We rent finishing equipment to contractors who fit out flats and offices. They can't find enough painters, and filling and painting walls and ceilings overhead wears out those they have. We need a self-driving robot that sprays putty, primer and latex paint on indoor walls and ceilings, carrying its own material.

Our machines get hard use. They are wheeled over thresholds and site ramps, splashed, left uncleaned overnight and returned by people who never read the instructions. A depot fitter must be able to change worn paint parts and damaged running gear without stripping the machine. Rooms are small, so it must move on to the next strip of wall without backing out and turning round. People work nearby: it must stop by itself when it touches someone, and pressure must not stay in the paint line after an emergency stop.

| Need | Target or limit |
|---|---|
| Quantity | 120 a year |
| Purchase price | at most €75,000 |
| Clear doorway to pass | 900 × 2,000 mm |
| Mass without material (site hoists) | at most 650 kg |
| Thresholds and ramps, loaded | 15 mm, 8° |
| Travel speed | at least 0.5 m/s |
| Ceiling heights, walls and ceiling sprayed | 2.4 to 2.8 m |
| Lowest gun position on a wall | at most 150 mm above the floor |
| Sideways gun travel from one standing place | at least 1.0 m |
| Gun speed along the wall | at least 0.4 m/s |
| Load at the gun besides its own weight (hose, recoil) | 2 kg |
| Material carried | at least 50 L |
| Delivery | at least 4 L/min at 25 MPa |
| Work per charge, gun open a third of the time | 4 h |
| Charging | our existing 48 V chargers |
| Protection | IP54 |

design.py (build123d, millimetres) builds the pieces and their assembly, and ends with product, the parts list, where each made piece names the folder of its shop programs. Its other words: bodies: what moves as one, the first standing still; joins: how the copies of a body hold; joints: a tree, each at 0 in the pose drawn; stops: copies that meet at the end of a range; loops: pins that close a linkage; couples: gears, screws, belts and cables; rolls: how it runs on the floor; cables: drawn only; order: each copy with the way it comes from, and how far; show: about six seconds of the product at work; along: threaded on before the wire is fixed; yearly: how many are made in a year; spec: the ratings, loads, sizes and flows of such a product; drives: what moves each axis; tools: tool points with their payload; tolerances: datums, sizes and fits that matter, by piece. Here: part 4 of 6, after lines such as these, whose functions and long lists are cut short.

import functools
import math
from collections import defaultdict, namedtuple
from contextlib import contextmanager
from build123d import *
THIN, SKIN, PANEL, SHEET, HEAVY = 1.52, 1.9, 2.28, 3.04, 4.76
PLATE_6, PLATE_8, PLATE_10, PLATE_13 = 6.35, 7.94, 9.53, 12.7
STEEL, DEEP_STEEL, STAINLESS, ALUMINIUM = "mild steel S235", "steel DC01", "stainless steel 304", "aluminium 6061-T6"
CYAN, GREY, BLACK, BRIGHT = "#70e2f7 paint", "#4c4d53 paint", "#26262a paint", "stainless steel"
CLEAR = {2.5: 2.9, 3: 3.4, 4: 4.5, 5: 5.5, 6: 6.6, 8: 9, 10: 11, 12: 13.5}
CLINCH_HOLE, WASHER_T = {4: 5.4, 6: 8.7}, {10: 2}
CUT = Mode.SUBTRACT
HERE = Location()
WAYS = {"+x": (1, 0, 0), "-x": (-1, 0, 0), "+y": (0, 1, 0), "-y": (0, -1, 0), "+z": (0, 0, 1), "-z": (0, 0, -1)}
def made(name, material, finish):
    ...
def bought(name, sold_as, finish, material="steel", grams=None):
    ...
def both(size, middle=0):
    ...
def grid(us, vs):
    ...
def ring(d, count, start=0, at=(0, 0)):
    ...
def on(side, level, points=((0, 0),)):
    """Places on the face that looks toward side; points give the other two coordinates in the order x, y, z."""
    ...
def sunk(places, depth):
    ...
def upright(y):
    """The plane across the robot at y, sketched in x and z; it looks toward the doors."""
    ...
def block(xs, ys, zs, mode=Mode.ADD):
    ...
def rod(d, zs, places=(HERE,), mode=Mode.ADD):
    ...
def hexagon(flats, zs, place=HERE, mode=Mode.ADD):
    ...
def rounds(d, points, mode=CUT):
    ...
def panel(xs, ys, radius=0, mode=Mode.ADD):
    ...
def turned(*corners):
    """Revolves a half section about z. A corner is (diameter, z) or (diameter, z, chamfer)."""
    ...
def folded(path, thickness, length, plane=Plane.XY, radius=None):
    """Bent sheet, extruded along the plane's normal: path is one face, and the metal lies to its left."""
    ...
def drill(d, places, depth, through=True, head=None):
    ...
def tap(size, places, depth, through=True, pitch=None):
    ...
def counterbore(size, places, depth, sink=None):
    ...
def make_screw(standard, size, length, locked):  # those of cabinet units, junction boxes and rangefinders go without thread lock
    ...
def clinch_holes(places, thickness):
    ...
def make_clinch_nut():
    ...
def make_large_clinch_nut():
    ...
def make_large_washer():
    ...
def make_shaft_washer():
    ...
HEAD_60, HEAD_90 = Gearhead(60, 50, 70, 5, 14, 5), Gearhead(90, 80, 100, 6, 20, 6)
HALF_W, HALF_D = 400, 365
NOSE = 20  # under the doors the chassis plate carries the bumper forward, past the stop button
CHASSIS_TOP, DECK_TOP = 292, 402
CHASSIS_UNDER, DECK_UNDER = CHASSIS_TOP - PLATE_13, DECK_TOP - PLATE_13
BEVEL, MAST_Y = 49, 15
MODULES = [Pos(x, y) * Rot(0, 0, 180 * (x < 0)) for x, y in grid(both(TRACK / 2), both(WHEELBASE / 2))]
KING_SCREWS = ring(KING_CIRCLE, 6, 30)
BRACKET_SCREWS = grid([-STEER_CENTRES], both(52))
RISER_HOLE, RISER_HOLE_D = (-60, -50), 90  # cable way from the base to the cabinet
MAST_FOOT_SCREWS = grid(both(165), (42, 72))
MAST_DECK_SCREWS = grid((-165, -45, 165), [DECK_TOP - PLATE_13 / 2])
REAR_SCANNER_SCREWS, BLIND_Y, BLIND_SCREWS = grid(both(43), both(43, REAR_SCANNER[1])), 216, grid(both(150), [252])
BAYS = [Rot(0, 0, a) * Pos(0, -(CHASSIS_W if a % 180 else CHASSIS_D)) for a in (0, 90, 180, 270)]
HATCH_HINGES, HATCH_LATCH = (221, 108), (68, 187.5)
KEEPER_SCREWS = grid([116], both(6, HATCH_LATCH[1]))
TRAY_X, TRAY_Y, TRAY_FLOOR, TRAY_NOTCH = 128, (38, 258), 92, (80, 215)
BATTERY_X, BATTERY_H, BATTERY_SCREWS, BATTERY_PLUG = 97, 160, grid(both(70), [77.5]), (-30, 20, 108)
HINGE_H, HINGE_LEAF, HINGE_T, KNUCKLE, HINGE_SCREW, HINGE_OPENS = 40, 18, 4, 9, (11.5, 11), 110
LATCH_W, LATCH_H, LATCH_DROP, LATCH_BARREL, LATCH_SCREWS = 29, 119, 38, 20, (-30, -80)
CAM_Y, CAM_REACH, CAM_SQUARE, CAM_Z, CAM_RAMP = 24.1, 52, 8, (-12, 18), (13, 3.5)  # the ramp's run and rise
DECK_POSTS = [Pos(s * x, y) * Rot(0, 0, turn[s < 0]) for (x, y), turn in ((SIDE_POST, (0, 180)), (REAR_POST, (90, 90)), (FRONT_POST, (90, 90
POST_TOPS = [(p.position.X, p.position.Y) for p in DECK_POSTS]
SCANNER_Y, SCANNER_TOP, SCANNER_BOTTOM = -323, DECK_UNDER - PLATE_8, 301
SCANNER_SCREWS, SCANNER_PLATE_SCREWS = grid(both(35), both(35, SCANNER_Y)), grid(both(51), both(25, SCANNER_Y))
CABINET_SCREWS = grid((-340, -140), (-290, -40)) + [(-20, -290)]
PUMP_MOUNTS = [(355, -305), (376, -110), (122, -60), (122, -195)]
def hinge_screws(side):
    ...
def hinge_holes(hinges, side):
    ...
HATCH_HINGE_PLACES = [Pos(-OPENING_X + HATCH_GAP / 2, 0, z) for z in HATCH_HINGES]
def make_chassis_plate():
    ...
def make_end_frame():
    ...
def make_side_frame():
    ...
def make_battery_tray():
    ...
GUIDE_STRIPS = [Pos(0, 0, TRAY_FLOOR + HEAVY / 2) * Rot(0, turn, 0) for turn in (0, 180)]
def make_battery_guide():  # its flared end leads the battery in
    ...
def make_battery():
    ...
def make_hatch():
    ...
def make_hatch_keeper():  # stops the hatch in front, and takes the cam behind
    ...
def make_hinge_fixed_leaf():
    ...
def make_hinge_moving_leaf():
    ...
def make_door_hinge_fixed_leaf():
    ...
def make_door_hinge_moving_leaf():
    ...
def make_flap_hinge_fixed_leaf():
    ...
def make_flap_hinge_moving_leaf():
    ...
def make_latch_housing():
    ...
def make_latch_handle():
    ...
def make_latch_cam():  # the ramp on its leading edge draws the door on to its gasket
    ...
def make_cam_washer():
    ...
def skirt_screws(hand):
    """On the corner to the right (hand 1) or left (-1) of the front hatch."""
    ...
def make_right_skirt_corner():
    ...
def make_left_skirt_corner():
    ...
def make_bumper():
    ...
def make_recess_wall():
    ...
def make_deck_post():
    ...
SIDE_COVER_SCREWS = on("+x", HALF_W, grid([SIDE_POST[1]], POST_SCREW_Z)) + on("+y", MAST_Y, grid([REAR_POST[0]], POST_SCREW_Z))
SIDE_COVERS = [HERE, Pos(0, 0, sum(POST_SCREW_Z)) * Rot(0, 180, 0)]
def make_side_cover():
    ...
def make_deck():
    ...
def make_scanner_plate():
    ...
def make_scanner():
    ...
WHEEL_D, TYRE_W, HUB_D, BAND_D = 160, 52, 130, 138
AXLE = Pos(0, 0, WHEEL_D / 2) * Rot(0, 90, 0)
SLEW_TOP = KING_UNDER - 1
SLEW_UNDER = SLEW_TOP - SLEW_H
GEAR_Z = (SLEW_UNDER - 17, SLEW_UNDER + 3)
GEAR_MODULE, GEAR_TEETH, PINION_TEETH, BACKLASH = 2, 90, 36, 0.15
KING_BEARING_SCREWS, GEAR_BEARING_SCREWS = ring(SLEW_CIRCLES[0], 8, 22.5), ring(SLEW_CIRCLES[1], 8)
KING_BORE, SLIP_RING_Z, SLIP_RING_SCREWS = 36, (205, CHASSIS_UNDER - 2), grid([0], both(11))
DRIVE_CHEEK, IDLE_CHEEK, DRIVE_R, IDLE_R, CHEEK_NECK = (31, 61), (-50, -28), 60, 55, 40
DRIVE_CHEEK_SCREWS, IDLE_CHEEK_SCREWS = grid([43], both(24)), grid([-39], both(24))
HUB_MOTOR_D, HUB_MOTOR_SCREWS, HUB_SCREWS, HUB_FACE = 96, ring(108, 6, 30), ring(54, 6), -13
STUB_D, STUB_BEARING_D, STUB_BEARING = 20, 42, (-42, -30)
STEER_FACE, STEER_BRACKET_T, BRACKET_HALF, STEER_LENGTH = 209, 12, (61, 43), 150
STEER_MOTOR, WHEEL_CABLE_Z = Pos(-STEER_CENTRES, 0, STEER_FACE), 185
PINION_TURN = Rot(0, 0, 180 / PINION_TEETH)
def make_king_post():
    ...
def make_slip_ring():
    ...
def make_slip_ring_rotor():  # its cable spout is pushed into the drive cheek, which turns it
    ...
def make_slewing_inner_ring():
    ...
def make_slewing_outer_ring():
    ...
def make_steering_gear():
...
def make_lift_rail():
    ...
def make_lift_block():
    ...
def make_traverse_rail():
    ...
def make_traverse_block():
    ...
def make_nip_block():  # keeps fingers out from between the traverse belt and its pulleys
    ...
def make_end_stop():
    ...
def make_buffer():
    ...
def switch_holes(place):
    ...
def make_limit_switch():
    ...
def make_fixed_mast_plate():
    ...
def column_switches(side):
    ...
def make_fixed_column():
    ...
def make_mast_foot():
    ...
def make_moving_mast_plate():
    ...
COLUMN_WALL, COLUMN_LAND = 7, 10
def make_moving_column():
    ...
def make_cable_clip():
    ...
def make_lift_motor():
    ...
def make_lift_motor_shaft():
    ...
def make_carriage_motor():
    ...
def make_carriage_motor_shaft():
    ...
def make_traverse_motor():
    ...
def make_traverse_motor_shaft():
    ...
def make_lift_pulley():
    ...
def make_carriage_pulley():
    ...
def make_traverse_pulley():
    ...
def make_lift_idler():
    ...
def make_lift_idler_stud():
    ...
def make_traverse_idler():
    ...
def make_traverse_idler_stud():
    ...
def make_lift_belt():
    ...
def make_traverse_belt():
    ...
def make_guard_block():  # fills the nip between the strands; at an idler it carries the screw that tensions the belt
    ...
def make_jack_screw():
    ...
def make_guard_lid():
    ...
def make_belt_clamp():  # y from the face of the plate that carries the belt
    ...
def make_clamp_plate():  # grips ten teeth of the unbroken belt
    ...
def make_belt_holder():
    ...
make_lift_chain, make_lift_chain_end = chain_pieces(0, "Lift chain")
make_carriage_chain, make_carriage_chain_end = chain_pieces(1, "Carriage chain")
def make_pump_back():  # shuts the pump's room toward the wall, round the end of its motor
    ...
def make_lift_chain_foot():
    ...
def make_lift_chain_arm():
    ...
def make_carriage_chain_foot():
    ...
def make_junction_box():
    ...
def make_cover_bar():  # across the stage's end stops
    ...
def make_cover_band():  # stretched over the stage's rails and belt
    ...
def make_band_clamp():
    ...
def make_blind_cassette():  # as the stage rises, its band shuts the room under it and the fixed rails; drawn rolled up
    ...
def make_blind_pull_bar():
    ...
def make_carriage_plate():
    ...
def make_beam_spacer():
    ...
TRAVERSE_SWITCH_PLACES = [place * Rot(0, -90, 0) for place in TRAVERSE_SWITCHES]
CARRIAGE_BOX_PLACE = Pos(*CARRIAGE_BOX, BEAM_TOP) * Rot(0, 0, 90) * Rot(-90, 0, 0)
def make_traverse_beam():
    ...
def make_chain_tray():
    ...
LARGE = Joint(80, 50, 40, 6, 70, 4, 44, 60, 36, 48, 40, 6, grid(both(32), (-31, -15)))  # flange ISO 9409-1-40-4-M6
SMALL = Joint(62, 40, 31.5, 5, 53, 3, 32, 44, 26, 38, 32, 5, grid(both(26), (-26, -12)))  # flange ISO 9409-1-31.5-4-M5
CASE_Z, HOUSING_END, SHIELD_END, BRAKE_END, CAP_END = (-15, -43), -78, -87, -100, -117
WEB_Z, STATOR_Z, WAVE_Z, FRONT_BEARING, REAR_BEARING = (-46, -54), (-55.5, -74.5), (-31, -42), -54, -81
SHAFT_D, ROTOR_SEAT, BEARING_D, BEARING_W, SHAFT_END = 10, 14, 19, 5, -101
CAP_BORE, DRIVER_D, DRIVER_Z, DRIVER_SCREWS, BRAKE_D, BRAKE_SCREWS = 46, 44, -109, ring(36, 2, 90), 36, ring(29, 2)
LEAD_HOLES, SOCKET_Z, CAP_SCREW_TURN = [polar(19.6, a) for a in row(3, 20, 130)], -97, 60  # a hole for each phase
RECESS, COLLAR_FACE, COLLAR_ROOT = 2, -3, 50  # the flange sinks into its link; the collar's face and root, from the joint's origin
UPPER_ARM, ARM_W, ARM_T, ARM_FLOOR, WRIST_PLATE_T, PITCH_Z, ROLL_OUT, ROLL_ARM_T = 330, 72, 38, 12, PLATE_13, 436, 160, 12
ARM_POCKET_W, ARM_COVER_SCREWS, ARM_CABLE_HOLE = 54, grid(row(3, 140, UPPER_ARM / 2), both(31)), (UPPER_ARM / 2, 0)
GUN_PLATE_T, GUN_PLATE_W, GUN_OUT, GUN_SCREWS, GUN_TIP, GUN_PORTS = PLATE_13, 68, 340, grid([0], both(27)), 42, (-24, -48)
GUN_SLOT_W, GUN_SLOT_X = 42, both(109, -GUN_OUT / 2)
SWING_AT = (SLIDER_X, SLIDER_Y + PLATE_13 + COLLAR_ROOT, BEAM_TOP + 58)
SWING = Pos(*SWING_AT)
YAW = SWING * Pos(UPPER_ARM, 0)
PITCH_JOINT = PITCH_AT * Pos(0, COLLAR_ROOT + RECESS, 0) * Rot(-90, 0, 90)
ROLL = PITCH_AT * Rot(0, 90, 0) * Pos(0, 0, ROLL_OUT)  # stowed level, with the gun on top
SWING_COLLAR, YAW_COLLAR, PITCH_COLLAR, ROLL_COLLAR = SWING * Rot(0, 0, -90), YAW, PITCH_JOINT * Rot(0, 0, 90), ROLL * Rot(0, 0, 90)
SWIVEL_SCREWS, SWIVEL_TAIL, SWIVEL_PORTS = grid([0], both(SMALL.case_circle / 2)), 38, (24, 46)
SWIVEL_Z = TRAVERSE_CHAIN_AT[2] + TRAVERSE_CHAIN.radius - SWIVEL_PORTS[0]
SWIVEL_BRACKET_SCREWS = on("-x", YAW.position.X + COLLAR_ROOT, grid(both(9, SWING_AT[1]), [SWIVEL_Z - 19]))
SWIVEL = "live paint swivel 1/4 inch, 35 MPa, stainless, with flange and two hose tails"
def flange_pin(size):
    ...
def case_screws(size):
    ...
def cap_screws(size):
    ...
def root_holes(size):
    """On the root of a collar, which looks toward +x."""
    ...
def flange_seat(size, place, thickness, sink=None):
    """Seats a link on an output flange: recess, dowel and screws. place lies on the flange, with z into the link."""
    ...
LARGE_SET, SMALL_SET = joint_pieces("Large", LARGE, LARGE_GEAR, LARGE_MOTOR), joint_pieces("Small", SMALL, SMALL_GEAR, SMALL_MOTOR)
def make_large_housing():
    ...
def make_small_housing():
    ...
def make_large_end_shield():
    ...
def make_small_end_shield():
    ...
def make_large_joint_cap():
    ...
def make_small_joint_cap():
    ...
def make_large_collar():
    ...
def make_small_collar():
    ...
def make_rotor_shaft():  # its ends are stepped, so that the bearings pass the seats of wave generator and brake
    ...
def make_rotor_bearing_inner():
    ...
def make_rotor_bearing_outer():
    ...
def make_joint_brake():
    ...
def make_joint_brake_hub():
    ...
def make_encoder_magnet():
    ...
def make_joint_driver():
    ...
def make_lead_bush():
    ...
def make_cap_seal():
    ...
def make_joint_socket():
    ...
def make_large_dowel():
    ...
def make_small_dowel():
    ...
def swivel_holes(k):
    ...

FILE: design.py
@bought("Swivel housing", SWIVEL, BRIGHT, STAINLESS)
def make_swivel_housing():
    level = SWIVEL_PORTS[0]
    with BuildPart() as housing:
        block(both(8), both(32), (0, 4))
        rod(26, (0, level + 9))
        rod(14, (0, SWIVEL_TAIL), on("+x", 0, [(0, level)]))
        rod(6, (0, SWIVEL_TAIL), on("+x", 0, [(0, level)]), CUT)
        rod(12.06, (level - 12, level + 9), mode=CUT)
        drill(CLEAR[4], on("+z", 4, SWIVEL_SCREWS), 4)
    return housing.part


@bought("Swivel spindle", SWIVEL, BRIGHT, STAINLESS)
def make_swivel_spindle():
    low, high = SWIVEL_PORTS
    with BuildPart() as spindle:
        turned((0, low - 11.9), (12, low - 11.9), (12, low - 3), (9, low - 3), (9, low + 3), (12, low + 3), (12, low + 9.1), (20, low + 9.1), (20, high + 8, 1), (0, high + 8))
        rod(14, (0, SWIVEL_TAIL), on("+x", 0, [(0, high)]))
        rod(6, (0, SWIVEL_TAIL), on("+x", 0, [(0, high)]), CUT)
        rod(6, (low - 3, high + 4), mode=CUT)
        rod(5, both(6), on("+x", 0, [(0, low)]), CUT)
    return spindle.part


@made("Swivel bracket", STEEL, GREY)
def make_swivel_bracket():  # carries the yaw's swivel
    x, y = YAW.position.X, SWING_AT[1]
    with BuildPart() as bracket:
        folded([(x + COLLAR_ROOT, SWIVEL_Z - 27), (x + COLLAR_ROOT, SWIVEL_Z), (x - 36, SWIVEL_Z)], SHEET, 32, upright(y + 16), radius=4)
        rod(CLEAR[4], (0, SHEET), SWIVEL_BRACKET_SCREWS, CUT)
        clinch_holes(swivel_holes(1), SHEET)
    return bracket.part


@made("Upper arm", ALUMINIUM, GREY)
def make_upper_arm():  # in the frame of the swing joint
    under, top = -RECESS, ARM_T - RECESS
    with BuildPart() as arm:
        for width, level, mode in ((ARM_W, under, Mode.ADD), (ARM_POCKET_W, under + ARM_FLOOR, CUT)):
            with BuildSketch(Plane.XY.offset(level)):
                with Locations((UPPER_ARM / 2, 0)):
                    SlotCenterToCenter(UPPER_ARM, width)
            extrude(amount=ARM_T, mode=mode)
        for x in (0, UPPER_ARM):
            flange_seat(LARGE, Pos(x, 0), ARM_FLOOR - RECESS)
        drill(18, on("+z", under + ARM_FLOOR, [ARM_CABLE_HOLE]), ARM_FLOOR)
        tap(3, on("+z", top, ARM_COVER_SCREWS), 8, through=False)
    return arm.part


@made("Arm cover", "aluminium 5052-H32", CYAN)
def make_arm_cover():
    with BuildPart() as cover:
        with BuildSketch(Plane.XY.offset(ARM_T - RECESS)):
            with Locations((UPPER_ARM / 2, 0)):
                SlotCenterToCenter(UPPER_ARM, ARM_W)
            rounds(CLEAR[3], ARM_COVER_SCREWS)
            rounds(18, [ARM_CABLE_HOLE])
        extrude(amount=THIN)
    return cover.part


@bought("Arm grommet", "rubber grommet for an 18 mm hole and a 7 mm cable", "black rubber", "rubber EPDM")
def make_arm_grommet():
    with BuildPart() as grommet:
        turned((7.2, 3), (23, 3, 1), (23, 0), (18.4, 0), (18.4, -THIN - 2, 0.8), (7.2, -THIN - 2))
    return grommet.part


@made("Wrist plate", ALUMINIUM, GREY)
def make_wrist_plate():  # its waist lets the hose between the swivels pass through the whole of the yaw's range
    x, y, (foot, knee), top = YAW.position.X + COLLAR_ROOT, SWING_AT[1], both(SMALL.collar_r, PITCH_Z), YAW.position.Z + COLLAR_FACE
    neck = top - LARGE.collar_t
    with BuildPart() as plate:
        with BuildSketch(Plane.YZ.offset(x)) as outline:
            Polygon((y - 30, foot), (y + 49, foot), (y + 49, knee), (y + 30, knee), (y + 30, neck - 14), (y + 42, neck), (y + 42, top), (y - 42, top), (y - 42, neck), (y - 30, neck - 14), align=None)
            fillet(outline.vertices(), 7)
        extrude(amount=WRIST_PLATE_T)
        counterbore(6, sunk([YAW_COLLAR * h for h in root_holes(LARGE)], -WRIST_PLATE_T), WRIST_PLATE_T)
        drill(CLEAR[5], sunk([PITCH_COLLAR * h for h in root_holes(SMALL)], -WRIST_PLATE_T), WRIST_PLATE_T)
        tap(4, SWIVEL_BRACKET_SCREWS, WRIST_PLATE_T)
    return plate.part


@made("Roll arm", ALUMINIUM, GREY)
def make_roll_arm():  # in the frame of the pitch joint, where -y points to the gun
    with BuildPart() as arm:
        with BuildSketch(Plane.XY.offset(-RECESS)):
            Circle(SMALL.collar_r - 3)
            panel(both(SMALL.collar_r - 3), (-COLLAR_FACE - ROLL_OUT, 0))
        extrude(amount=ROLL_ARM_T)
        flange_seat(SMALL, HERE, ROLL_ARM_T - RECESS, 5)
        counterbore(5, sunk([PITCH_JOINT.inverse() * ROLL_COLLAR * h for h in root_holes(SMALL)], -ROLL_ARM_T), ROLL_ARM_T)
    return arm.part


@made("Gun plate", ALUMINIUM, "aluminium")
def make_gun_plate():  # in the frame of the twist joint; the gun's neck lies in its fork, and the hose passes its slot
    top, end = GUN_PLATE_T - RECESS, -GUN_OUT - 14
    with BuildPart() as plate:
        with BuildSketch(Plane.XY.offset(-RECESS)):
            Circle(GUN_PLATE_W / 2)
            panel((end, 0), both(GUN_PLATE_W / 2))
            with Locations((-GUN_OUT / 2, 0)):
                SlotCenterToCenter(GUN_SLOT_X[1] - GUN_SLOT_X[0], GUN_SLOT_W, mode=CUT)
            rounds(23, [(-GUN_OUT, 0)])
            panel((end, -GUN_OUT), both(11.5), mode=CUT)
        extrude(amount=GUN_PLATE_T)
        flange_seat(SMALL, HERE, top, 5.5)
        tap(4, on("+z", top, SWIVEL_SCREWS), GUN_PLATE_T)
        tap(5, on("+z", top, [(x - GUN_OUT, y) for x, y in GUN_SCREWS]), GUN_PLATE_T)
    return plate.part


GUN = "automatic airless spray gun 35 MPa, solenoid valve 24 V 18 W, with guard 7/8-14 and reversible tip"


@bought("Spray gun", GUN, BRIGHT, STAINLESS, 850)
def make_spray_gun():
    face, (hose, plug) = -RECESS, GUN_PORTS
    with BuildPart() as gun:
        block(both(12), both(33), (face - 5, face))
        block(both(20), both(20), (face - 62, face))
        rod(22.2, (face, GUN_TIP - 30))
        rod(16, (0, 36), on("+x", 0, [(0, hose)]))  # hose tail
        rod(12, (0, 30), on("+x", 0, [(0, plug)]))
        drill(CLEAR[5], on("-z", face - 5, GUN_SCREWS), 5)
    return gun.part


@bought("Tip guard", GUN, "#e8702a plastic", "PA6-GF30", 110)
def make_tip_guard():
    foot = GUN_TIP - 30
    with BuildPart() as guard:
        hexagon(27, (foot, foot + 12))
        rod(22, (foot + 12, GUN_TIP))
        with BuildSketch(upright(6)):
            for side in (1, -1):
                Polygon(*[(side * x, GUN_TIP + z) for x, z in ((6, -4), (11, -8), (26, 26), (21, 28))][::side], align=None)
        extrude(amount=12)
        rod(10, (-14, 24), on("+y", 0, [(0, GUN_TIP - 9)]))
        block(both(3), (20, 32), (GUN_TIP - 18, GUN_TIP + 8))  # tip handle
        rod(2, (GUN_TIP - 6, GUN_TIP), mode=CUT)
    return guard.part


# ================================================================ assembly
PLACES, BODIES, JOINS, JOINTS, STOPS, COUPLES, DRIVES = defaultdict(list), defaultdict(list), [], [], [], [], []
Station = namedtuple("Station", "frame body steps")
STATIONS = [Station(HERE, "frame", [])]
CAP, BUTTON, SUNK = "ISO4762", "ISO7380", "ISO10642"


def point(at=(0, 0, 0), frame=HERE):
    return [round(v, 4) for v in (STATIONS[-1].frame * frame * Pos(*at)).position]


def heading(way, frame=HERE):
    return [round(b - a, 4) for a, b in zip(point(frame=frame), point(WAYS[way] if isinstance(way, str) else way, frame))]


def copy(make, at=HERE, body=None):
    PLACES[make.piece].append(STATIONS[-1].frame * at)
    name = f"{make.piece}-{len(PLACES[make.piece])}"
    BODIES[body or STATIONS[-1].body].append(name)
    return name


def step(names, way, travel=200):
    """way is a direction, a list of moves from the place outward, or a word for what has no way in."""
    how = {"path": [heading(move) for move in way]} if isinstance(way, list) else {"in_place": way} if way in ("wound", "threaded") else {"from": heading(way), "travel": travel}
    STATIONS[-1].steps.append({"put": list(names), **how})
    return names


def put(make, way="+z", at=HERE, travel=200, body=None):
    return step([copy(make, at, body)], way, travel)[0]


def put_all(make, way, spots, travel=200):
    return step([copy(make, at) for at in spots], way, travel)


def by_way(spots):
    alike = defaultdict(list)
    for at in spots:
        alike[tuple(round(v, 4) for v in Plane(at).z_dir)].append(at)
    return alike.items()


def screws(standard, size, length, spots, then=None, locked=True):
    """then: the move that leads out of a closed room, once a screw is out of its hole."""
    for way, alike in by_way(spots):
        put_all(make_screw(standard, size, length, locked), [Vector(way) * (length + 6), then] if then else way, alike, length + 6)


def join(kind, first, *others):
    JOINS.extend([other, first, kind] for other in others)


def clinch(sheet, spots, thickness, make=make_clinch_nut):
    """Presses nuts into the far face of a sheet; spots lie on the face that the screws come from."""
    for way, alike in by_way(at * Pos(0, 0, -thickness) * Rot(180, 0, 0) for at in spots):
        join("press", sheet, *put_all(make, way, alike, 8))
    return sheet


@contextmanager
def station(frame=HERE, body=None):
    STATIONS.append(Station(STATIONS[-1].frame * frame, body or STATIONS[-1].body, STATIONS[-1].steps))
    yield
    STATIONS.pop()


@contextmanager
def group(name, way, travel=300, body=None):
    """Built aside, then put in as one."""
    STATIONS.append(Station(STATIONS[-1].frame, body or STATIONS[-1].body, []))
    yield
    steps = STATIONS.pop().steps
    STATIONS[-1].steps.append({"group": name, "steps": steps})
    step([f"@{name}"], way, travel)


def joint(name, kind, base, moves, axis, frame=HERE, span=None, **words):
    JOINTS.append({"name": name, "type": kind, "on": base, "moves": moves, "at": point(frame=frame), "axis": heading(axis, frame), **({"range": list(span)} if span else {}), **words})


def drive(name, by, rated, peak, speed, brake=False):
    DRIVES.append({"joint": name, "by": list(by), "rated": rated, "peak": peak, "speed": speed, "brake": brake})


def places(make):
    return [at * Pos(make().datum) for at in PLACES[make.piece]]


def shaft_end(at, body):
    put(make_shaft_washer, "+z", at, 30, body)
    with station(body=body):
        screws(BUTTON, 6, 12, [at * Pos(0, 0, 2)])


def hinges(name, spots, fixed, moving, opens=HINGE_OPENS, fixed_screw=8, **words):
    for at in spots:
        with station(at):
            leaves = step([copy(fixed), copy(moving, body=name)], "-y", 40)
            for side, body, length in ((-1, None, fixed_screw), (1, name, 8)):
                with station(body=body):
                    screws(SUNK, 4, length, sunk(hinge_screws(side), -HINGE_T))
    joint(name, "hinge", "frame", name, "-z", spots[0] * Pos(0, -KNUCKLE / 2), (0, opens), **{"holds_by": leaves, **words})
    if opens == HINGE_OPENS:
        STOPS.append({"joint": name, "at": HINGE_OPENS, "between": leaves})


def latch(name, at, thickness):
    with station(at):
        parts = step([copy(make_latch_housing), copy(make_latch_handle, body=f"{name} latch")], "-y", 60)
        screws(BUTTON, 4, 6 if thickness < HEAVY else 10, on("+y", thickness, grid([0], LATCH_SCREWS)))
        joint(f"{name} latch", "hinge", name, f"{name} latch", "+y", span=(0, 90), holds_by=parts)


def latch_cam(name, at):
    with station(at, f"{name} latch"):
        put(make_latch_cam, "+y", travel=30)
        put(make_cam_washer, "+y", on("+y", CAM_Y + HEAVY)[0], 10)
        screws(BUTTON, 5, 10, on("+y", CAM_Y + HEAVY + 1.2))


# ---------------------------------------------------------------- base
def fit_wheel_module(k):
    fork, wheel, pinion = f"fork {k}", f"wheel {k}", f"pinion {k}"
    with group(f"wheel module {k}", "-z", body=fork):
        with station(AXLE):
            driven = put(make_drive_cheek)
            motor = step([copy(make_wheel_motor), copy(make_wheel_motor_flange, body=wheel)], "+z", 120)
            screws(CAP, 5, 16, on("+z", DRIVE_CHEEK[1] + 4.5, HUB_MOTOR_SCREWS))
            with group(wheel, "-z", 100, wheel):
                hub, band = put(make_wheel_hub), step([copy(make_tyre_band, Pos(0, 0, -TYRE_W / 2)), copy(make_tyre)], "-z", 100)[0]
            with station(body=wheel):
                screws(CAP, 6, 16, on("-z", 7 - TYRE_W / 2, HUB_SCREWS))
            with group(f"idle cheek {k}", "-z", 60):
                cheek, seat = put(make_idle_cheek), Pos(0, 0, STUB_BEARING[0])
                outer, inner = step([copy(make_stub_bearing_outer, seat), copy(make_stub_bearing_inner, seat, wheel)], "+z", 30)
            join("glue", hub, band)
            join("press", hub, inner)
            join("press", cheek, outer)
            joint(wheel, "hinge", fork, wheel, "+z")
        join("press", driven, step([copy(make_slip_ring, body="frame"), copy(make_slip_ring_rotor)], [(-9, 0, 0), (0, 0, 120)])[1])
        gear = put(make_steering_gear, travel=80)
        screws(CAP, 8, 25, on("+z", SLEW_UNDER - 9.5, DRIVE_CHEEK_SCREWS + IDLE_CHEEK_SCREWS))
        step([copy(make_slewing_outer_ring), copy(make_slewing_inner_ring, body="frame")], "+z", 40)
        screws(CAP, 5, 20, on("+z", SLEW_TOP - 5.5, GEAR_BEARING_SCREWS))
        with station(body="frame"):
            put(make_king_post, travel=50)
            screws(CAP, 4, 14, on("+z", CHASSIS_UNDER + 5.5, SLIP_RING_SCREWS))
            screws(CAP, 5, 25, on("+z", CHASSIS_UNDER - 6, KING_BEARING_SCREWS))
    screws(BUTTON, 8, 30, on("+z", CHASSIS_TOP, KING_SCREWS))
    with station(STEER_MOTOR):
        with group(f"steering drive {k}", "-z"):
            put(make_steering_bracket)
            steer = step([copy(make_steering_motor, Rot(0, 0, 180 * (heading("+y")[1] * point()[1] > 0))), copy(make_steering_motor_shaft, PINION_TURN, pinion)], "-z", 80)
            screws(BUTTON, 5, 25, on("+z", STEER_BRACKET_T, ring(HEAD_60.circle, 4, 45)))
            teeth = put(make_steering_pinion, "+z", Pos(0, 0, GEAR_Z[0] - STEER_FACE) * PINION_TURN, 80, pinion)
            shaft_end(Pos(0, 0, GEAR_Z[1] - STEER_FACE), pinion)
        joint(pinion, "hinge", "frame", pinion, "+z")
    screws(CAP, 8, 80, on("-z", STEER_FACE, BRACKET_SCREWS))
    joint(f"steer {k}", "hinge", "frame", fork, "+z", span=(-135, 135))
    COUPLES.append({"follows": pinion, "drive": f"steer {k}", "ratio": -GEAR_TEETH / PINION_TEETH, "between": [teeth, gear]})
    drive(f"steer {k}", steer, 50, 120, 180)
    drive(wheel, motor, 45, 120, 450, brake=True)


def fit_bay(k):
    name, lock = f"hatch {k}", Pos(HATCH_LATCH[0], 0, HATCH_LATCH[1])
    put(make_battery, "-y", travel=320)
    screws(BUTTON, 6, 10, on("-y", TRAY_Y[0] - 2, BATTERY_SCREWS))
    with group(name, [(0, -18, 0), (-14, 0, 0), (0, -100, 0)], body=name):
        put(make_hatch)
        latch(name, lock, HEAVY)
        latch_cam(name, lock)
    put(make_hatch_keeper, "-z")
    screws(BUTTON, 3, 10, on("-y", 0, KEEPER_SCREWS))
    hinges(name, HATCH_HINGE_PLACES, make_hinge_fixed_leaf, make_hinge_moving_leaf, after={f"{name} latch": 90}, holds_by="hand")


def fit_base():
    plate = put(make_chassis_plate)
    for k, bay in enumerate(BAYS):
        with station(bay):
            with group(f"tray {k + 1}", "-z"):
                tray = clinch(put(make_battery_tray), on("-y", TRAY_Y[0], BATTERY_SCREWS), SHEET, make_large_clinch_nut)
                join("weld", tray, *put_all(make_battery_guide, "+z", GUIDE_STRIPS, 20))
            join("weld", plate, tray, put((make_end_frame, make_side_frame)[k % 2], "-z"))
    join("weld", plate, put(make_recess_wall), *put_all(make_deck_post, "+z", DECK_POSTS))
    for k, module in enumerate(MODULES, 1):
        with station(module):
            fit_wheel_module(k)
    for k, bay in enumerate(BAYS, 1):
        with station(bay):
            fit_bay(k)
    for turn in (0, 180):
        with station(Rot(0, 0, turn)):
            for hand, make in ((1, make_right_skirt_corner), (-1, make_left_skirt_corner)):
                put(make, (hand * math.sqrt(0.5), -math.sqrt(0.5), 0), travel=100)
                screws(BUTTON, 4, 6, skirt_screws(hand))
    join("glue", plate, put(make_bumper, at=Pos(0, -NOSE / 2)))
    with group("deck", "+z"):
        join("weld", put(make_deck), *put_all(make_hopper_post, "+z", STAND_POSTS), put(make_corner_post, at=Pos(*STAND_FRONT[0])))
        put(make_scanner_plate, "-z", travel=40)
        screws(CAP, 5, 14, on("-z", SCANNER_TOP, SCANNER_PLATE_SCREWS))
        put(make_scanner, "-z", travel=40)
        screws(CAP, 4, 12, on("-z", SCANNER_TOP - 6, SCANNER_SCREWS))
    screws(SUNK, 8, 25, on("+z", DECK_TOP, POST_TOPS))
    for cover in SIDE_COVERS:
        with station(cover):
            put(make_side_cover, "+x", travel=260)
            screws(BUTTON, 4, 6, SIDE_COVER_SCREWS)


# ---------------------------------------------------------------- pump and hopper
def fit_valve(k):
    """In the valve's frame; the inlet hangs under the head, the outlet stands on it."""
    seals, way = (VALVE_ENDS - SEAL_T, VALVE_LENGTH - VALVE_ENDS), ("-z", "+z")[k]
    name = ("inlet valve", "outlet valve")[k]
    with group(name, way, 40):
        body = put(make_valve_body)
        join("glue", body, put(make_valve_seat, travel=40))
        put(make_valve_ball, at=Pos(0, 0, BALL_Z), travel=40, body=name)
        join("press", body, put(make_ball_guide, travel=20))
        joint(name, "slide", "frame", name, "+z", Pos(0, 0, BALL_Z), (0, VALVE_LIFT), holds_by="load")
        put(make_valve_seal, "-z", Pos(0, 0, seals[0]), 20)
        put(make_valve_seal, "+z", Pos(0, 0, seals[1]), 20)
    put((make_suction_elbow, make_pump_elbow)[k], way, ELBOWS[k], 30)


ELBOWS = [Pos(0, 0, VALVE_ENDS - SEAL_T) * Rot(0, 0, INLET_TURN) * Rot(180, 0, 0), Pos(0, 0, VALVE_LENGTH - VALVE_ENDS + SEAL_T) * Rot(0, 0, 90)]


def fit_port(port, *makers, union=None):
    """A copper washer and what is screwed down on it; a union fitting follows, and only its nut is turned."""
    with station(port):
        put(make_port_seal, travel=20)
        step([copy(make) for make in makers], "+z", 20)
        if union:
            put(union, travel=15)

def fit_pump():
    for at in on("+z", DECK_TOP, PUMP_MOUNTS):
        step([copy(make, at) for make in (make_pump_mount_stud, make_pump_mount, make_pump_mount_nut)], "+z", 30)
    with group("pump", "+z", 400):
        foot = put(make_pump_foot)
        with station(PUMP):
            plate = put(make_pump_plate)
            join("weld", plate, foot, put(make_pump_rib, "+y", travel=30))
            with station(CRANK_AXIS):
                motor = step([copy(make_pump_motor), copy(make_pump_motor_flange, body="crank")], "-z", 60)
                screws(CAP, 6, 20, on("-z", -PLATE_13 - PUMP_FLANGE[1], PUMP_MOTOR_SCREWS))
                with station(body="crank"):
                    join("press", motor[1], put(make_crank_dowel, at=Pos(*CRANK_DOWEL, -8), travel=20))
                    crank = put(make_crank, travel=40)
                    screws(CAP, 8, 25, on("+z", CRANK_T - 8.5, CRANK_SCREWS))
            with group("running gear", "-y", 100):
                with station(CRANK_AXIS, "rod"):
                    link, seat = put(make_connecting_rod), Pos(-THROW, 0, ROD_Z[1] - BIG_END_W)
                    outer, inner = step([copy(make_big_end_outer, seat), copy(make_big_end_inner, seat, "crank")], "+z", 30)
                    join("press", link, outer, put(make_wrist_bush, "+z", Pos(WRIST_X, 0, ROD_Z[0]), 30))
                with station(PLUNGER_AXIS, "plunger"):
                    join("press", put(make_crosshead, "-z", travel=60), put(make_wrist_pin, "-y", on("+y", -WRIST_PIN_L / 2, [(0, WRIST_X)])[0], 60))
                    put(make_set_screw, "+z", WRIST_SET_SCREW, 10)
                put(make_crosshead_guide, "-x", PLUNGER_AXIS)
                put(make_grease_nipple, "+z", PLUNGER_AXIS * NIPPLE, 20)
            join("press", crank, inner)
            screws(CAP, 8, 70, on("-y", 8.5 - PUMP_DEPTH, GUIDE_SCREWS))
            with station(CRANK_AXIS * Pos(-THROW, 0, ROD_Z[1]), "crank"):
                put(make_crank_washer, travel=20)
                screws(BUTTON, 10, 16, [Pos(0, 0, 2.5)])
            join("press", plate, *put_all(make_head_dowel, "-y", on("-y", PLATE_13, HEAD_DOWELS), 80))
            with group("fluid end", "-y", 120):
                with station(PLUNGER_AXIS):
                    put(make_pump_head)
                    put(make_packing, travel=50)
                    put(make_gland, travel=40)
                    put(make_plunger, travel=110, body="plunger")
                for k, valve in enumerate(VALVES):
                    with station(PUMP.inverse() * valve):
                        fit_valve(k)
            screws(CAP, 8, 80, on("-y", -PUMP_DEPTH, HEAD_SCREWS))
            joint("crank", "hinge", "frame", "crank", "+y")
            joint("big end", "hinge", "crank", "rod", "+y", Pos(-THROW, -PUMP_DEPTH / 2))
            joint("plunger", "slide", "frame", "plunger", "+x", Pos(WRIST_X, -PUMP_DEPTH / 2), (0, 2 * THROW))
            drive("crank", motor, 120, 250, 1800)
        put(make_pulsation_damper, at=DAMPER_FOOT)
        screws(CAP, 8, 16, on("+z", PUMP_FOOT_Z[1] + 6, DAMPER_SCREWS))
        for port, make in zip(DAMPER_PORTS, (make_pump_sensor, make_bypass_valve)):
            fit_port(DAMPER_FOOT * port, make)
    screws(CAP, 8, 20, on("+z", PUMP_FOOT_Z[1], PUMP_MOUNTS))


def panel_control(make, at, thickness, nut=make_sealing_nut, lens=None):
    with station(at):
        step([copy(make), *([copy(*lens)] if lens else [])], "+z", 50)
        put(nut, "-z", Pos(0, 0, -thickness - 4), 40)


def fit_hopper():
    with group("hopper", "+z", 400):
        with station(Pos(*HOPPER)):
            shell = put(make_hopper_shell)
            with group("hopper bottom", "-z"):
                cone = put(make_hopper_cone, at=Pos(0, 0, CONE_FOOT))
                join("weld", cone, put(make_hopper_outlet, "-z", Pos(0, 0, CONE_FOOT), 20))
            join("weld", shell, cone, put(make_hopper_ring, "-z", Pos(0, 0, HOPPER_Z[0]), 80), put(make_hopper_ring, "+z", Pos(0, 0, HOPPER_Z[1] - PLATE_10), 30))
            join("glue", shell, put(make_sight_strip, [(0, 60, 0), (0, 0, 700)]))
            fit_port(Pos(0, 0, CONE_FOOT) * BYPASS_PORT * Rot(0, 0, 90), make_port_adapter, union=make_hose_elbow)
            put_all(make_hopper_foot, "-z", [Pos(*p) for p in RING_SCREWS], 60)
        put(make_hopper_plate, "-z", travel=60)
        screws(CAP, 8, 25, [Pos(*HOPPER) * s for s in on("-z", STAND_TOP, RING_SCREWS)])
    screws(BUTTON, 6, 14, on("+z", STAND_TOP + PLATE_6, STAND_SCREWS[:-1]))
    screws(BUTTON, 6, 14, on("+z", STAND_TOP + PLATE_6, [STAND_REAR]), then=(0, 200, 0))
    with group("hood", "+z", 100):
        floor = put(make_hood_floor)
        sides = put_all(make_hood_side, "+z", HOOD_SIDES)
        sill = clinch(put(make_hood_sill, "-y", travel=30), hinge_holes(FLAP_HINGES, -1), SHEET)
        join("weld", floor, *sides, sill, put(make_hood_lip))
        join("weld", put(make_hood_roof, travel=30), *sides)
        panel_control(make_cable_gland, Pos(*RETURN_HOLE, HOOD_FLOOR), SKIN, make_gland_nut)
        panel_control(make_level_sensor, Pos(*LEVEL_SENSOR, HOOD_FLOOR), SKIN)
    put_all(make_hood_screw, "+z", [Pos(*HOPPER) * s for s in on("+z", HOOD_FLOOR, RING_SCREWS)], 16)
    basket = put(make_strainer, [(0, 0, 100), (0, -260, 0)], Pos(*FILLER, HOOD_FLOOR))
    join("rests", floor, basket)
    join("rests", basket, put(make_strainer_lid, [(0, 0, 50), (0, -260, 0)], Pos(*FILLER, HOOD_FLOOR + 3)))
    with group("flap", "-y", body="flap"):
        clinch(put(make_flap), hinge_holes(FLAP_HINGES, 1), SKIN)
    hinges("flap", FLAP_HINGES, make_flap_hinge_fixed_leaf, make_flap_hinge_moving_leaf, fixed_screw=10)
    put(make_pump_cover, (math.sqrt(0.5), -math.sqrt(0.5), 0), travel=100)
    screws(BUTTON, 4, 8, COVER_SCREWS)


# ---------------------------------------------------------------- cabinet
CONTROLS = [(make_pilot_lamp, 0), (make_pilot_lamp, 0), (make_stop_button, 0), (make_selector, 30), (make_start_button, 0), (make_buzzer, 0), (make_reset_button, 0), (make_selector, 0), (make_selector, 90)]
ELECTRICS = [[make_servo_drive, make_pump_drive, make_braking_resistor, make_contactor, make_main_fuse, make_bus_block],
             [make_controller, make_router, make_safety_relay, make_converter, make_inclinometer]]


def fit_unit(make, unit, at):
    with station(at):
        put(make, "-y", travel=40)
        screws(BUTTON, 4, 8, on("-y", -2, ear_holes(unit)), locked=False)


def fit_door(k):
    name, lock = ("lower door", "upper door")[k], Pos(DOOR_LATCHES[k][0], -HALF_D, DOOR_LATCHES[k][1])
    with group(name, "-y", 150, name):
        leaf = clinch(put((make_lower_door, make_upper_door)[k]), hinge_holes(DOOR_HINGE_PLACES[k], 1), SKIN)
        latch(name, lock, SKIN)
        if not k:
            join("glue", leaf, put(make_vent_mat, "+y", Pos(DOOR_VENT_X, SKIN - HALF_D, VENT_Z), 40))
        else:
            put(make_hole_plug, "-y", on("-y", -HALF_D, [PILOT_HOLE])[0], 10)
            put(make_button_panel, "-y", travel=30)
            for at, (make, turn) in zip(on("-y", -HALF_D - SKIN, BUTTONS), CONTROLS):
                panel_control(make, at * Rot(0, 0, turn), 2 * SKIN, make_small_panel_nut if make is make_reset_button else make_panel_nut,
                              (make_start_button_lens, Pos(0, 0, 1)) if make is make_start_button else None)
    hinges(name, DOOR_HINGE_PLACES[k], make_door_hinge_fixed_leaf, make_door_hinge_moving_leaf, 180, after={f"{name} latch": 90}, holds_by="hand")
    latch_cam(name, lock)


def fit_cabinet():
    inside = CABINET_X[1] - SKIN
    with group("cabinet", "-x", 500):
        front = clinch(put(make_cabinet_front), on("+y", FLANGE_Y, BACK_SCREWS[:4]), SKIN)
        shelf = put(make_cabinet_floor, "+x", Pos(0, 0, SHELF_Z - DECK_TOP), 420)
        with group("cabinet side", "+x", 60):
            side = clinch(put(make_cabinet_side), on("+y", FLANGE_Y, BACK_SCREWS[4:]) + on("-x", inside, FAN_HOLES), SKIN)
        with group("roof", "+z", 30):
            roof = clinch(put(make_cabinet_roof), on("+z", CABINET_TOP, DUCT_SCREWS), SKIN)
        plates = [put(make_cabinet_floor, "-z", travel=30), shelf, roof]
        join("weld", front, side, *plates)
        join("weld", side, *plates)
        put(make_trim, "-y", travel=30)
        screws(BUTTON, 4, 6, on("+y", CABINET_Y[0] + SKIN, TRIM_SCREWS), then=(-100, 400, 0))
        join("glue", front, *put_all(make_door_seal, "-y", [Pos(x, CABINET_Y[0], z) for x, z in OPENING_MIDDLES], 40))
        put_all(make_fan, "-x", on("+x", inside - FAN_T, FANS), 60)
        screws(BUTTON, 4, 30, on("-x", inside - FAN_T, FAN_HOLES))
        join("glue", side, *put_all(make_fan_mat, "+x", on("+x", CABINET_X[1], FANS), 20))
        for at in on("+x", CABINET_X[1], GLANDS.values()):
            panel_control(make_cable_gland, at, SKIN, make_gland_nut)
        panel_control(make_signal_lamp, Pos(*LAMP, CABINET_TOP), SKIN, lens=(make_signal_lamp_dome, Pos(0, 0, 18)))
        panel_control(make_antenna, Pos(*ANTENNA, CABINET_TOP), SKIN)
        put(make_duct, at=Pos(*DUCT, CABINET_TOP), travel=30)
        screws(BUTTON, 4, 8, on("+z", CABINET_TOP + 4, DUCT_SCREWS))
        with group("side panel", "-x", 60):
            sheet = clinch(put(make_side_panel), hinge_holes(sum(DOOR_HINGE_PLACES, []), -1), SKIN)
            join("press", sheet, *put_all(make_panel_standoff, "-x", on("+x", -HALF_W, SIDE_PANEL_STUDS), 30))
        screws(BUTTON, 5, 10, on("+x", CABINET_X[0] + SKIN, SIDE_PANEL_STUDS), then=(200, 320, 0))
    screws(BUTTON, 8, 16, on("+z", DECK_TOP + HEAVY, CABINET_SCREWS))
    for at, z, plate in ((RISER_HOLE, DECK_TOP, plates[0]), (SHELF_HOLE, SHELF_Z, plates[1])):
        join("press", plate, put(make_riser_bush, [(0, 0, 25), (0, 400, 0)], Pos(*at, z + HEAVY)))
    for k in (0, 1):
        fit_door(k)
    with group("electrics", "+y"):
        back = put(make_cabinet_back)
        panel_control(make_stop_button, on("+y", CABINET_Y[1], [REAR_STOP])[0], SKIN)
        for plate, middle, units, makers in zip((make_lower_mounting_plate, make_upper_mounting_plate), MOUNT_Z, (LOWER_UNITS, UPPER_UNITS), ELECTRICS):
            join("press", back, *put_all(make_plate_standoff, "+y", on("-y", CABINET_Y[1], mount_studs(middle)), 30))
            with group(plate.piece.lower(), "-y", 40):
                sheet = clinch(put(plate), unit_holes(units), PANEL)
                for unit, make in zip(units, makers):
                    for x, z in unit.places:
                        fit_unit(make, unit, Pos(x, MOUNT_FACE, z))
                if units is UPPER_UNITS:
                    with station(BOARD_PLACE):
                        join("press", sheet, *put_all(make_board_standoff, "-z", on("+z", -BOARD_STANDOFF, BOARD_HOLES), 20))
                        put(make_io_board, travel=30)
                        screws(BUTTON, 3, 8, on("+z", BOARD_T, BOARD_HOLES))
            screws(BUTTON, 5, 10, on("-y", MOUNT_FACE, mount_studs(middle)))
    screws(BUTTON, 4, 6, on("+y", CABINET_Y[1], BACK_SCREWS))


# ---------------------------------------------------------------- lift and traverse
SEATS = [on("+y", MAST_Y, [(BELT_X, MOTOR_Z)])[0], on("+y", STAGE_Y, [(-BELT_X, MOTOR_Z)])[0], on("+y", BEAM_REAR - BEAM_WEB, [(-TRAVERSE_PULLEY_X, BEAM_Z)])[0] * Rot(0, 0, -90)]


def fit_stops(length, screwed=True):
    buffers = []
    for at in stop_places(length):
        with station(at):
            with group(f"end stop {len(PLACES['End stop']) + 1}", "+y", 40):
                put(make_end_stop)
                buffers.append(put_all(make_buffer, "+z", BUFFERS, 20)[0])
            if screwed:
                screws(CAP, 5, 25, sunk(STOP_SCREWS, 9 - STOP_H))
    return buffers


def fit_rail(guide, makers, length, block_places, moves):
    put(makers[0], "+y", travel=40)
    screws(CAP, guide.screw, 16, sunk(rail_holes(length), guide.sink - guide.rail_h))
    return [put(makers[1], "+z", Pos(0, 0, z), length / 2 - z + 60, moves) for z in block_places]


def fit_lift_rails(name, base, moves, y, bars=()):
    for x in both(COLUMN_X):
        with station(track(x, y)):
            blocks = fit_rail(GUIDE_20, (make_lift_rail, make_lift_block), RAIL_L, [z - MAST_MIDDLE for z in BLOCK_Z], moves)
            pads = fit_stops(RAIL_L, screwed=not bars)
    for at in bars:
        put(make_cover_bar, "+y", at, 30)
        screws(CAP, 5, 45, [at * s for s in on("+y", COVER_BAR - 5.5, BAR_SCREWS)])
    STOPS.extend({"joint": name, "at": at, "between": pair} for at, pair in zip((0, STROKE), map(list, zip(blocks, pads))))
    joint(name, "slide", base, moves, "+z", Pos(0, y, CLAMP_Z), (0, STROKE), flexes=f"{name.capitalize()} chain-1")


def fit_switches(spots):
    for at in spots:
        with station(at):
            put(make_limit_switch, "+x", travel=20)
            screws(CAP, 3, 16, sunk(switch_holes(HERE), -9))


def fit_belt_drive(name, base, seat, head, belt, makers, wall, centres, plug=0, flipped=False):
    """makers: motor, its shaft, pulley, idler, idler stud and belt."""
    pulley_body, idler_body, width = f"{name} pulley", f"{name} idler", belt.width + 6
    with station(seat):
        motor = step([copy(makers[0], Rot(0, 0, plug)), copy(makers[1], body=pulley_body)], "-z", 90)
        screws(BUTTON, head.screw, 20, on("+z", wall, ring(head.circle, 4, 45)))
        wheel = put(makers[2], travel=60, body=pulley_body)
        shaft_end(Pos(0, 0, belt.start + width), pulley_body)
        idler = step([copy(makers[3], Pos(0, centres), idler_body), copy(makers[4], Pos(0, centres))], "+z", 60)[0]
        put(make_large_washer, "-z", on("-z", 0, [(0, centres)])[0], 10)
        screws(CAP, 10, 25, on("-z", -WASHER_T[10], [(0, centres)]))
        loop = put(makers[5], "wound", Pos(0, 0, 2 * belt.start + width) * Rot(0, 180, 0) if flipped else HERE)  # laid over the flanges before the idler is drawn tight
        for k, at in enumerate((Pos(0, 0, wall), Pos(0, centres, wall) * Rot(0, 0, 180)) if belt is BELT_8M else ()):
            with station(at):
                put(make_guard_block, travel=70)
                put(make_guard_lid, at=Pos(0, 0, GUARD_H), travel=20)
                screws(CAP, 6, 65, on("+z", GUARD_H + SHEET, GUARD_SCREWS))
                if k:
                    put(make_jack_screw, "+y", on("+y", STUD_COLLAR / 2 + JACK_L, [(0, JACK_Z)])[0], JACK_L + 6)
        joint(pulley_body, "hinge", base, pulley_body, "+z")
        joint(idler_body, "hinge", base, idler_body, "+z", Pos(0, centres))
    COUPLES.append({"follows": idler_body, "drive": pulley_body, "between": [idler, wheel], "belt": loop})
    return motor, wheel, loop


def belt_couple(name, belt, hand, wheel, clamp, loop):
    COUPLES.append({"follows": f"{name} pulley", "drive": name, "ratio": hand * 360 / (belt.pitch * belt.teeth), "between": [wheel, clamp], "belt": loop})


def fit_belt_clamp(at, moves):
    with station(at, moves):
        clamp = put(make_belt_clamp, "+y", travel=90)
        put(make_clamp_plate, "+y", travel=90)
        screws(CAP, 5, 35, on("-x", -CLAMP_T / 2, CLAMP_SCREWS))
    return clamp


def fit_chain(which, end, make, body, way, grip=SHEET):
    with station(body=body):
        put(make, way, CHAINS[which], 40)
        screws(BUTTON, 4, {SHEET: 8, HEAVY: 10, PLATE_10: 14}[grip], sunk(chain_holes(which, end), -grip))


def fit_filter():
    with group("filter", "-y", 120):
        put(make_filter_bracket)
        with station(Pos(*FILTER)):
            put(make_filter_body, travel=30)
            screws(CAP, 5, 16, on("-z", FILTER_Z[0] - PLATE_6, FILTER_SCREWS))
            put(make_filter_seal, at=Pos(0, 0, FILTER_Z[1] - SEAL_T / 2), travel=20)
            with group("filter insert", "+z", 220):
                join("press", put(make_filter_cap), put(make_filter_element, "-z", travel=20))
            fit_port(on("-z", FILTER_Z[0])[0], make_port_adapter, union=make_hose_elbow)
            fit_port(FILTER_PORTS[0], make_gauge, make_gauge_dial)
            for port, make, turn in zip(FILTER_PORTS[1:], (make_pressure_sensor, make_relief_valve, make_hose_elbow), (180, 180, 0)):
                fit_port(port * Rot(0, 0, turn), make_port_adapter, union=make)
    screws(CAP, 6, 14, on("-y", MAST_Y - PLATE_6, FILTER_BRACKET_SCREWS))
    with group("flush valve", "-y", 60):
        put(make_valve_bracket)
        valve = step([copy(make_flush_valve), copy(make_flush_lever, body="flush lever")], "+y", 40)
        screws(BUTTON, 6, 14, on("-y", MAST_Y - PLATE_6, FLUSH_SCREWS))
        for side, z in zip(("-z", "+z"), FLUSH_Z):
            for make in (make_riser_seal, make_riser_pipe):
                put(make, side, on(side, z, [RISER])[0] * Rot(0, 0, 30), 30)
    screws(BUTTON, 6, 14, on("-y", MAST_Y - PLATE_6, VALVE_BRACKET_SCREWS))
    joint("flush lever", "hinge", "frame", "flush lever", "-x", Pos(FLUSH_X[1], *LEVER_AT), (0, 90), holds_by=valve)


def fit_mast():
    fixed_y, moving_y = MAST_Y + PLATE_8 + SEAT_LEVEL, STAGE_Y + PLATE_8 + SEAT_LEVEL
    with group("mast", [(0, 0, 2), (0, 500, 0)]):
        plate = put(make_fixed_mast_plate)
        columns = put_all(make_fixed_column, "+y", [track(x, fixed_y) for x in both(COLUMN_X)], 30)
        join("weld", plate, *columns)
        join("weld", put(make_mast_foot, "-z", travel=30), plate, *columns)
        fit_lift_rails("lift", "frame", "stage", fixed_y)
        fit_switches([track(-COLUMN_X, fixed_y) * at for at in column_switches(-1)])
        motor, wheel, loop = fit_belt_drive("lift", "frame", SEATS[0], HEAD_90, BELT_8M, (make_lift_motor, make_lift_motor_shaft, make_lift_pulley, make_lift_idler, make_lift_idler_stud, make_lift_belt),
                                            PLATE_8, MOTOR_Z - IDLER_Z, -90, flipped=True)
        belt_couple("lift", BELT_8M, 1, wheel, fit_belt_clamp(Pos(CLAMP_X, MAST_Y, CLAMP_Z), "stage"), loop)
        drive("lift", motor, 1450, 3000, 480, brake=True)
        put(make_lift_chain_foot, "+y", travel=30)
        screws(BUTTON, 6, 12, on("+y", MAST_Y + PLATE_8 + HEAVY, CHAIN_FOOT_SCREWS))
        fit_filter()
    screws(CAP, 10, 25, on("+z", MAST_FOOT, MAST_FOOT_SCREWS))
    screws(CAP, 8, 20, on("+y", MAST_Y + PLATE_8, MAST_DECK_SCREWS))
    put(make_pump_back, "+y", travel=60)
    screws(BUTTON, 6, 10, on("+y", MAST_Y + PLATE_8 + SHEET, PUMP_BACK_SCREWS))
    put(make_hose_clip, "+y", travel=30)
    screws(BUTTON, 4, 8, on("+y", MAST_Y + PLATE_8 + SHEET + 4, [HOSE_CLIP_SCREW]))
    with station(body="stage"):
        with group("stage", "+y"):
            put(make_moving_mast_plate)
            screws(CAP, 8, 10, on("-y", STAGE_Y, [(-DOG_X, DOG_Z)]))
            put_all(make_moving_column, "+y", [track(x, moving_y) for x in both(COLUMN_X)], 30)
            screws(BUTTON, 5, 16, on("-y", STAGE_Y, grid(both(COLUMN_X), COLUMN_SCREW_Z)))
            fit_switches([track(COLUMN_X, moving_y) * at for at in column_switches(1)])
            motor, wheel, loop = fit_belt_drive("carriage", "stage", SEATS[1], HEAD_60, BELT_8M, (make_carriage_motor, make_carriage_motor_shaft, make_carriage_pulley, make_lift_idler, make_lift_idler_stud, make_lift_belt),
                                                PLATE_8, MOTOR_Z - IDLER_Z)
            fit_unit(make_junction_box, BOX_SIZE, Pos(STAGE_BOX[0], STAGE_Y + PLATE_8, STAGE_BOX[1]) * Rot(0, 0, 180))
            put(make_cable_clip, "-y", on("-y", STAGE_Y, [CLIP_AT])[0], 20)
            screws(BUTTON, CLIP_SCREW, 10, on("-y", STAGE_Y - 3, [CLIP_AT]))
            put(make_carriage_chain_foot, "-y", travel=90)
            screws(BUTTON, 5, 10, on("-y", STAGE_Y - SHEET, CARRIAGE_CHAIN_FOOT_SCREWS))
            put(make_lift_chain_arm, "+x", travel=60)
            screws(BUTTON, 5, 12, on("+x", COLUMN_X + COLUMN_W / 2 + HEAVY, LIFT_CHAIN_FOOT_SCREWS))
        screws(CAP, 5, 20, on("+y", STAGE_Y + PLATE_8 + COLUMN_WALL, BLOCK_SCREWS))
        screws(SUNK, 6, 16, on("+y", STAGE_Y + PLATE_8, grid([CLAMP_X], both(CLAMP_TAPS, CLAMP_Z))))
        fit_lift_rails("carriage", "stage", "carriage", moving_y, COVER_BARS)
        belt_couple("carriage", BELT_8M, -1, wheel, fit_belt_clamp(Pos(-CLAMP_X, STAGE_Y, CLAMP_Z) * Rot(0, 180, 0), "carriage"), loop)
        drive("carriage", motor, 770, 1600, 480, brake=True)
    fit_chain(0, 1, make_lift_chain_end, "stage", "+y", HEAVY)
    fit_chain(0, 0, make_lift_chain, "frame", "threaded", HEAVY)


def fit_cover_band():
    with station(body="stage"):
        put(make_cover_band, "+y", travel=60)
        for at in COVER_BARS:
            with station(at * Pos(0, COVER_BAR + BAND_T)):
                put(make_band_clamp, "+y", travel=20)
                screws(SUNK, 4, 12, on("+y", SHEET, BAND_SCREWS))


def fit_blind():
    with station(body="stage"):
        step([copy(make_blind_cassette, body="frame"), copy(make_blind_pull_bar)], "+y", 120)
        screws(BUTTON, 3, 6, sunk(PULL_SCREWS, -3))
    screws(BUTTON, 5, 12, on("+z", CHASSIS_TOP + 4, BLIND_SCREWS))

def fit_carriage():
    with station(body="carriage"):
        with group("carriage plate", "+y", 60):
            put(make_carriage_plate)
            screws(CAP, 8, 10, on("-y", CARRIAGE_Y, [(DOG_X, DOG_Z)]))
        screws(CAP, 5, 10, on("+y", CARRIAGE_REAR - 5.2, BLOCK_SCREWS))
        screws(SUNK, 6, 20, on("+y", CARRIAGE_REAR, grid([-CLAMP_X], both(CLAMP_TAPS, CLAMP_Z))))
        fit_chain(1, 1, make_carriage_chain_end, "carriage", "-z", PLATE_10)
        fit_chain(1, 0, make_carriage_chain, "stage", "threaded")
        fit_cover_band()
        put(make_chain_tray, "+y", travel=60)
        screws(BUTTON, 5, 12, on("+y", CARRIAGE_REAR + SHEET, TRAY_SCREWS))
        with group("traverse", "+y"):
            put(make_traverse_beam)
            put_all(make_beam_spacer, "-y", [Pos(x, CARRIAGE_REAR, BEAM_Z) for x in both(SPACER_X)], 20)
            for rail_frame in TRAVERSE_TRACKS:
                with station(rail_frame):
                    blocks = fit_rail(GUIDE_15, (make_traverse_rail, make_traverse_block), TRAVERSE_RAIL_L, both(SLIDER_BLOCK_X, SLIDER_X), "slider")
            with station(TRAVERSE_TRACKS[1]):
                pads = fit_stops(TRAVERSE_RAIL_L)
            motor, wheel, loop = fit_belt_drive("traverse", "carriage", SEATS[2], HEAD_60, BELT_5M, (make_traverse_motor, make_traverse_motor_shaft, make_traverse_pulley, make_traverse_idler,
                                                make_traverse_idler_stud, make_traverse_belt), BEAM_WEB, 2 * TRAVERSE_PULLEY_X)
            put_all(make_nip_block, "+y", NIP_BLOCKS, 40)
            screws(CAP, 5, 25, [at * s for at in NIP_BLOCKS for s in sunk(STOP_SCREWS, 9 - STOP_H)])
            fit_switches(TRAVERSE_SWITCH_PLACES)
            fit_unit(make_junction_box, BOX_SIZE, CARRIAGE_BOX_PLACE)
        screws(CAP, 6, 50, on("+y", BEAM_REAR - 6.5, BEAM_SCREWS))
    belt_couple("traverse", BELT_5M, 1, wheel, put(make_belt_holder, "+y", Pos(SLIDER_X, 0), 40, "slider"), loop)
    STOPS.extend({"joint": "traverse", "at": at, "between": pair} for at, pair in zip((0, TRAVERSE), map(list, zip(blocks, pads))))
    joint("traverse", "slide", "carriage", "slider", "+x", Pos(SLIDER_X, SLIDER_Y, BEAM_Z), (0, TRAVERSE), flexes="Traverse chain-1")
    drive("traverse", motor, 300, 700, 600)


# ---------------------------------------------------------------- arm
ArmAxis = namedtuple("ArmAxis", "name size collar socket_turn flange case_body flange_body span")
ARM = [ArmAxis("swing", LARGE, SWING_COLLAR, 120, SWING, "slider", "upper arm", (-10, 190)), ArmAxis("yaw", LARGE, YAW_COLLAR, 60, YAW, "forearm", "upper arm", (-135, 135)),
       ArmAxis("pitch", SMALL, PITCH_COLLAR, 0, PITCH_JOINT, "forearm", "wrist", (-90, 90)), ArmAxis("twist", SMALL, ROLL_COLLAR, 180, ROLL, "wrist", "gun", (-180, 0))]


def joint_case(axis):
    return axis.collar * Rot(0, 0, axis.socket_turn)


def fit_arm_joint(axis):
    size, spin, large = axis.size, f"{axis.name} rotor", axis.size is LARGE
    bought_set, (housing, shield, cap, clamp) = (LARGE_SET, (make_large_housing, make_large_end_shield, make_large_joint_cap, make_large_collar)) if large else (
        SMALL_SET, (make_small_housing, make_small_end_shield, make_small_joint_cap, make_small_collar))
    output_frame = joint_case(axis).inverse() * axis.flange

    def bearing(z, way):
        return step([copy(make_rotor_bearing_outer, Pos(0, 0, z), axis.case_body), copy(make_rotor_bearing_inner, Pos(0, 0, z))], way, 40)

    with station(joint_case(axis), axis.case_body):
        shell = put(housing)
        stator = put(bought_set.stator, "-z", travel=40)
        with group(spin, "-z", 70, spin):
            shaft, rotor, magnet = put(make_rotor_shaft), put(bought_set.rotor, travel=60), put(make_encoder_magnet, "-z", Pos(0, 0, SHAFT_END - 2.5), 10)
            front, rear = bearing(FRONT_BEARING, "+z"), bearing(REAR_BEARING, "-z")
        with group(f"{axis.name} end shield", "-z", 40):
            end = put(shield)
            join("press", end, *put_all(make_lead_bush, "-z", on("+z", SHIELD_END, LEAD_HOLES), 15))
            put(make_cap_seal, "-z", Pos(0, 0, HOUSING_END - 6.5), 10)
        hub = step([copy(make_joint_brake), copy(make_joint_brake_hub, body=spin)], "-z", 30)[1]
        screws(CAP, 3, 16, on("-z", BRAKE_END + 3, BRAKE_SCREWS))
        with group(f"{axis.name} cap", "-z", 50):
            put(cap)
            put(make_joint_driver, travel=40)
            screws(CAP, 2.5, 6, on("+z", DRIVER_Z + 1.6, DRIVER_SCREWS))
            put(make_joint_socket, "+x", on("+x", size.d / 2 - 1.2, [(0, SOCKET_Z)])[0], 20)
        screws(CAP, 3, 40, on("-z", CAP_END + 6.5, cap_screws(size)))
        wave, case, output = step([copy(bought_set.wave, body=spin), copy(bought_set.case), copy(bought_set.output, output_frame, axis.flange_body)], "+z", 40)
        join("press", output, put(make_large_dowel if large else make_small_dowel, "+z", output_frame * Pos(*flange_pin(size)[0], -6), 20, axis.flange_body))
        put(clamp, "+z", Rot(0, 0, -axis.socket_turn), 60)
        screws(CAP, size.case_screw, 45, on("+z", COLLAR_FACE - 5, case_screws(size)))
    join("glue", shell, stator, front[0])
    join("glue", end, rear[0])
    join("glue", shaft, rotor, magnet)
    join("press", shaft, front[1], rear[1], hub, wave)
    ends = (axis.flange_body, axis.case_body) if axis.name == "yaw" else (axis.case_body, axis.flange_body)
    joint(axis.name, "hinge", *ends, "-z" if axis.name == "yaw" else "+z", axis.flange, axis.span)
    joint(spin, "hinge", axis.case_body, spin, "+z", axis.flange)
    COUPLES.append({"follows": spin, "drive": axis.name, "ratio": -100, "between": [wave, output], "unit": True})
    drive(axis.name, (stator, rotor), *((50, 107) if large else (15, 45)), 180, brake=True)
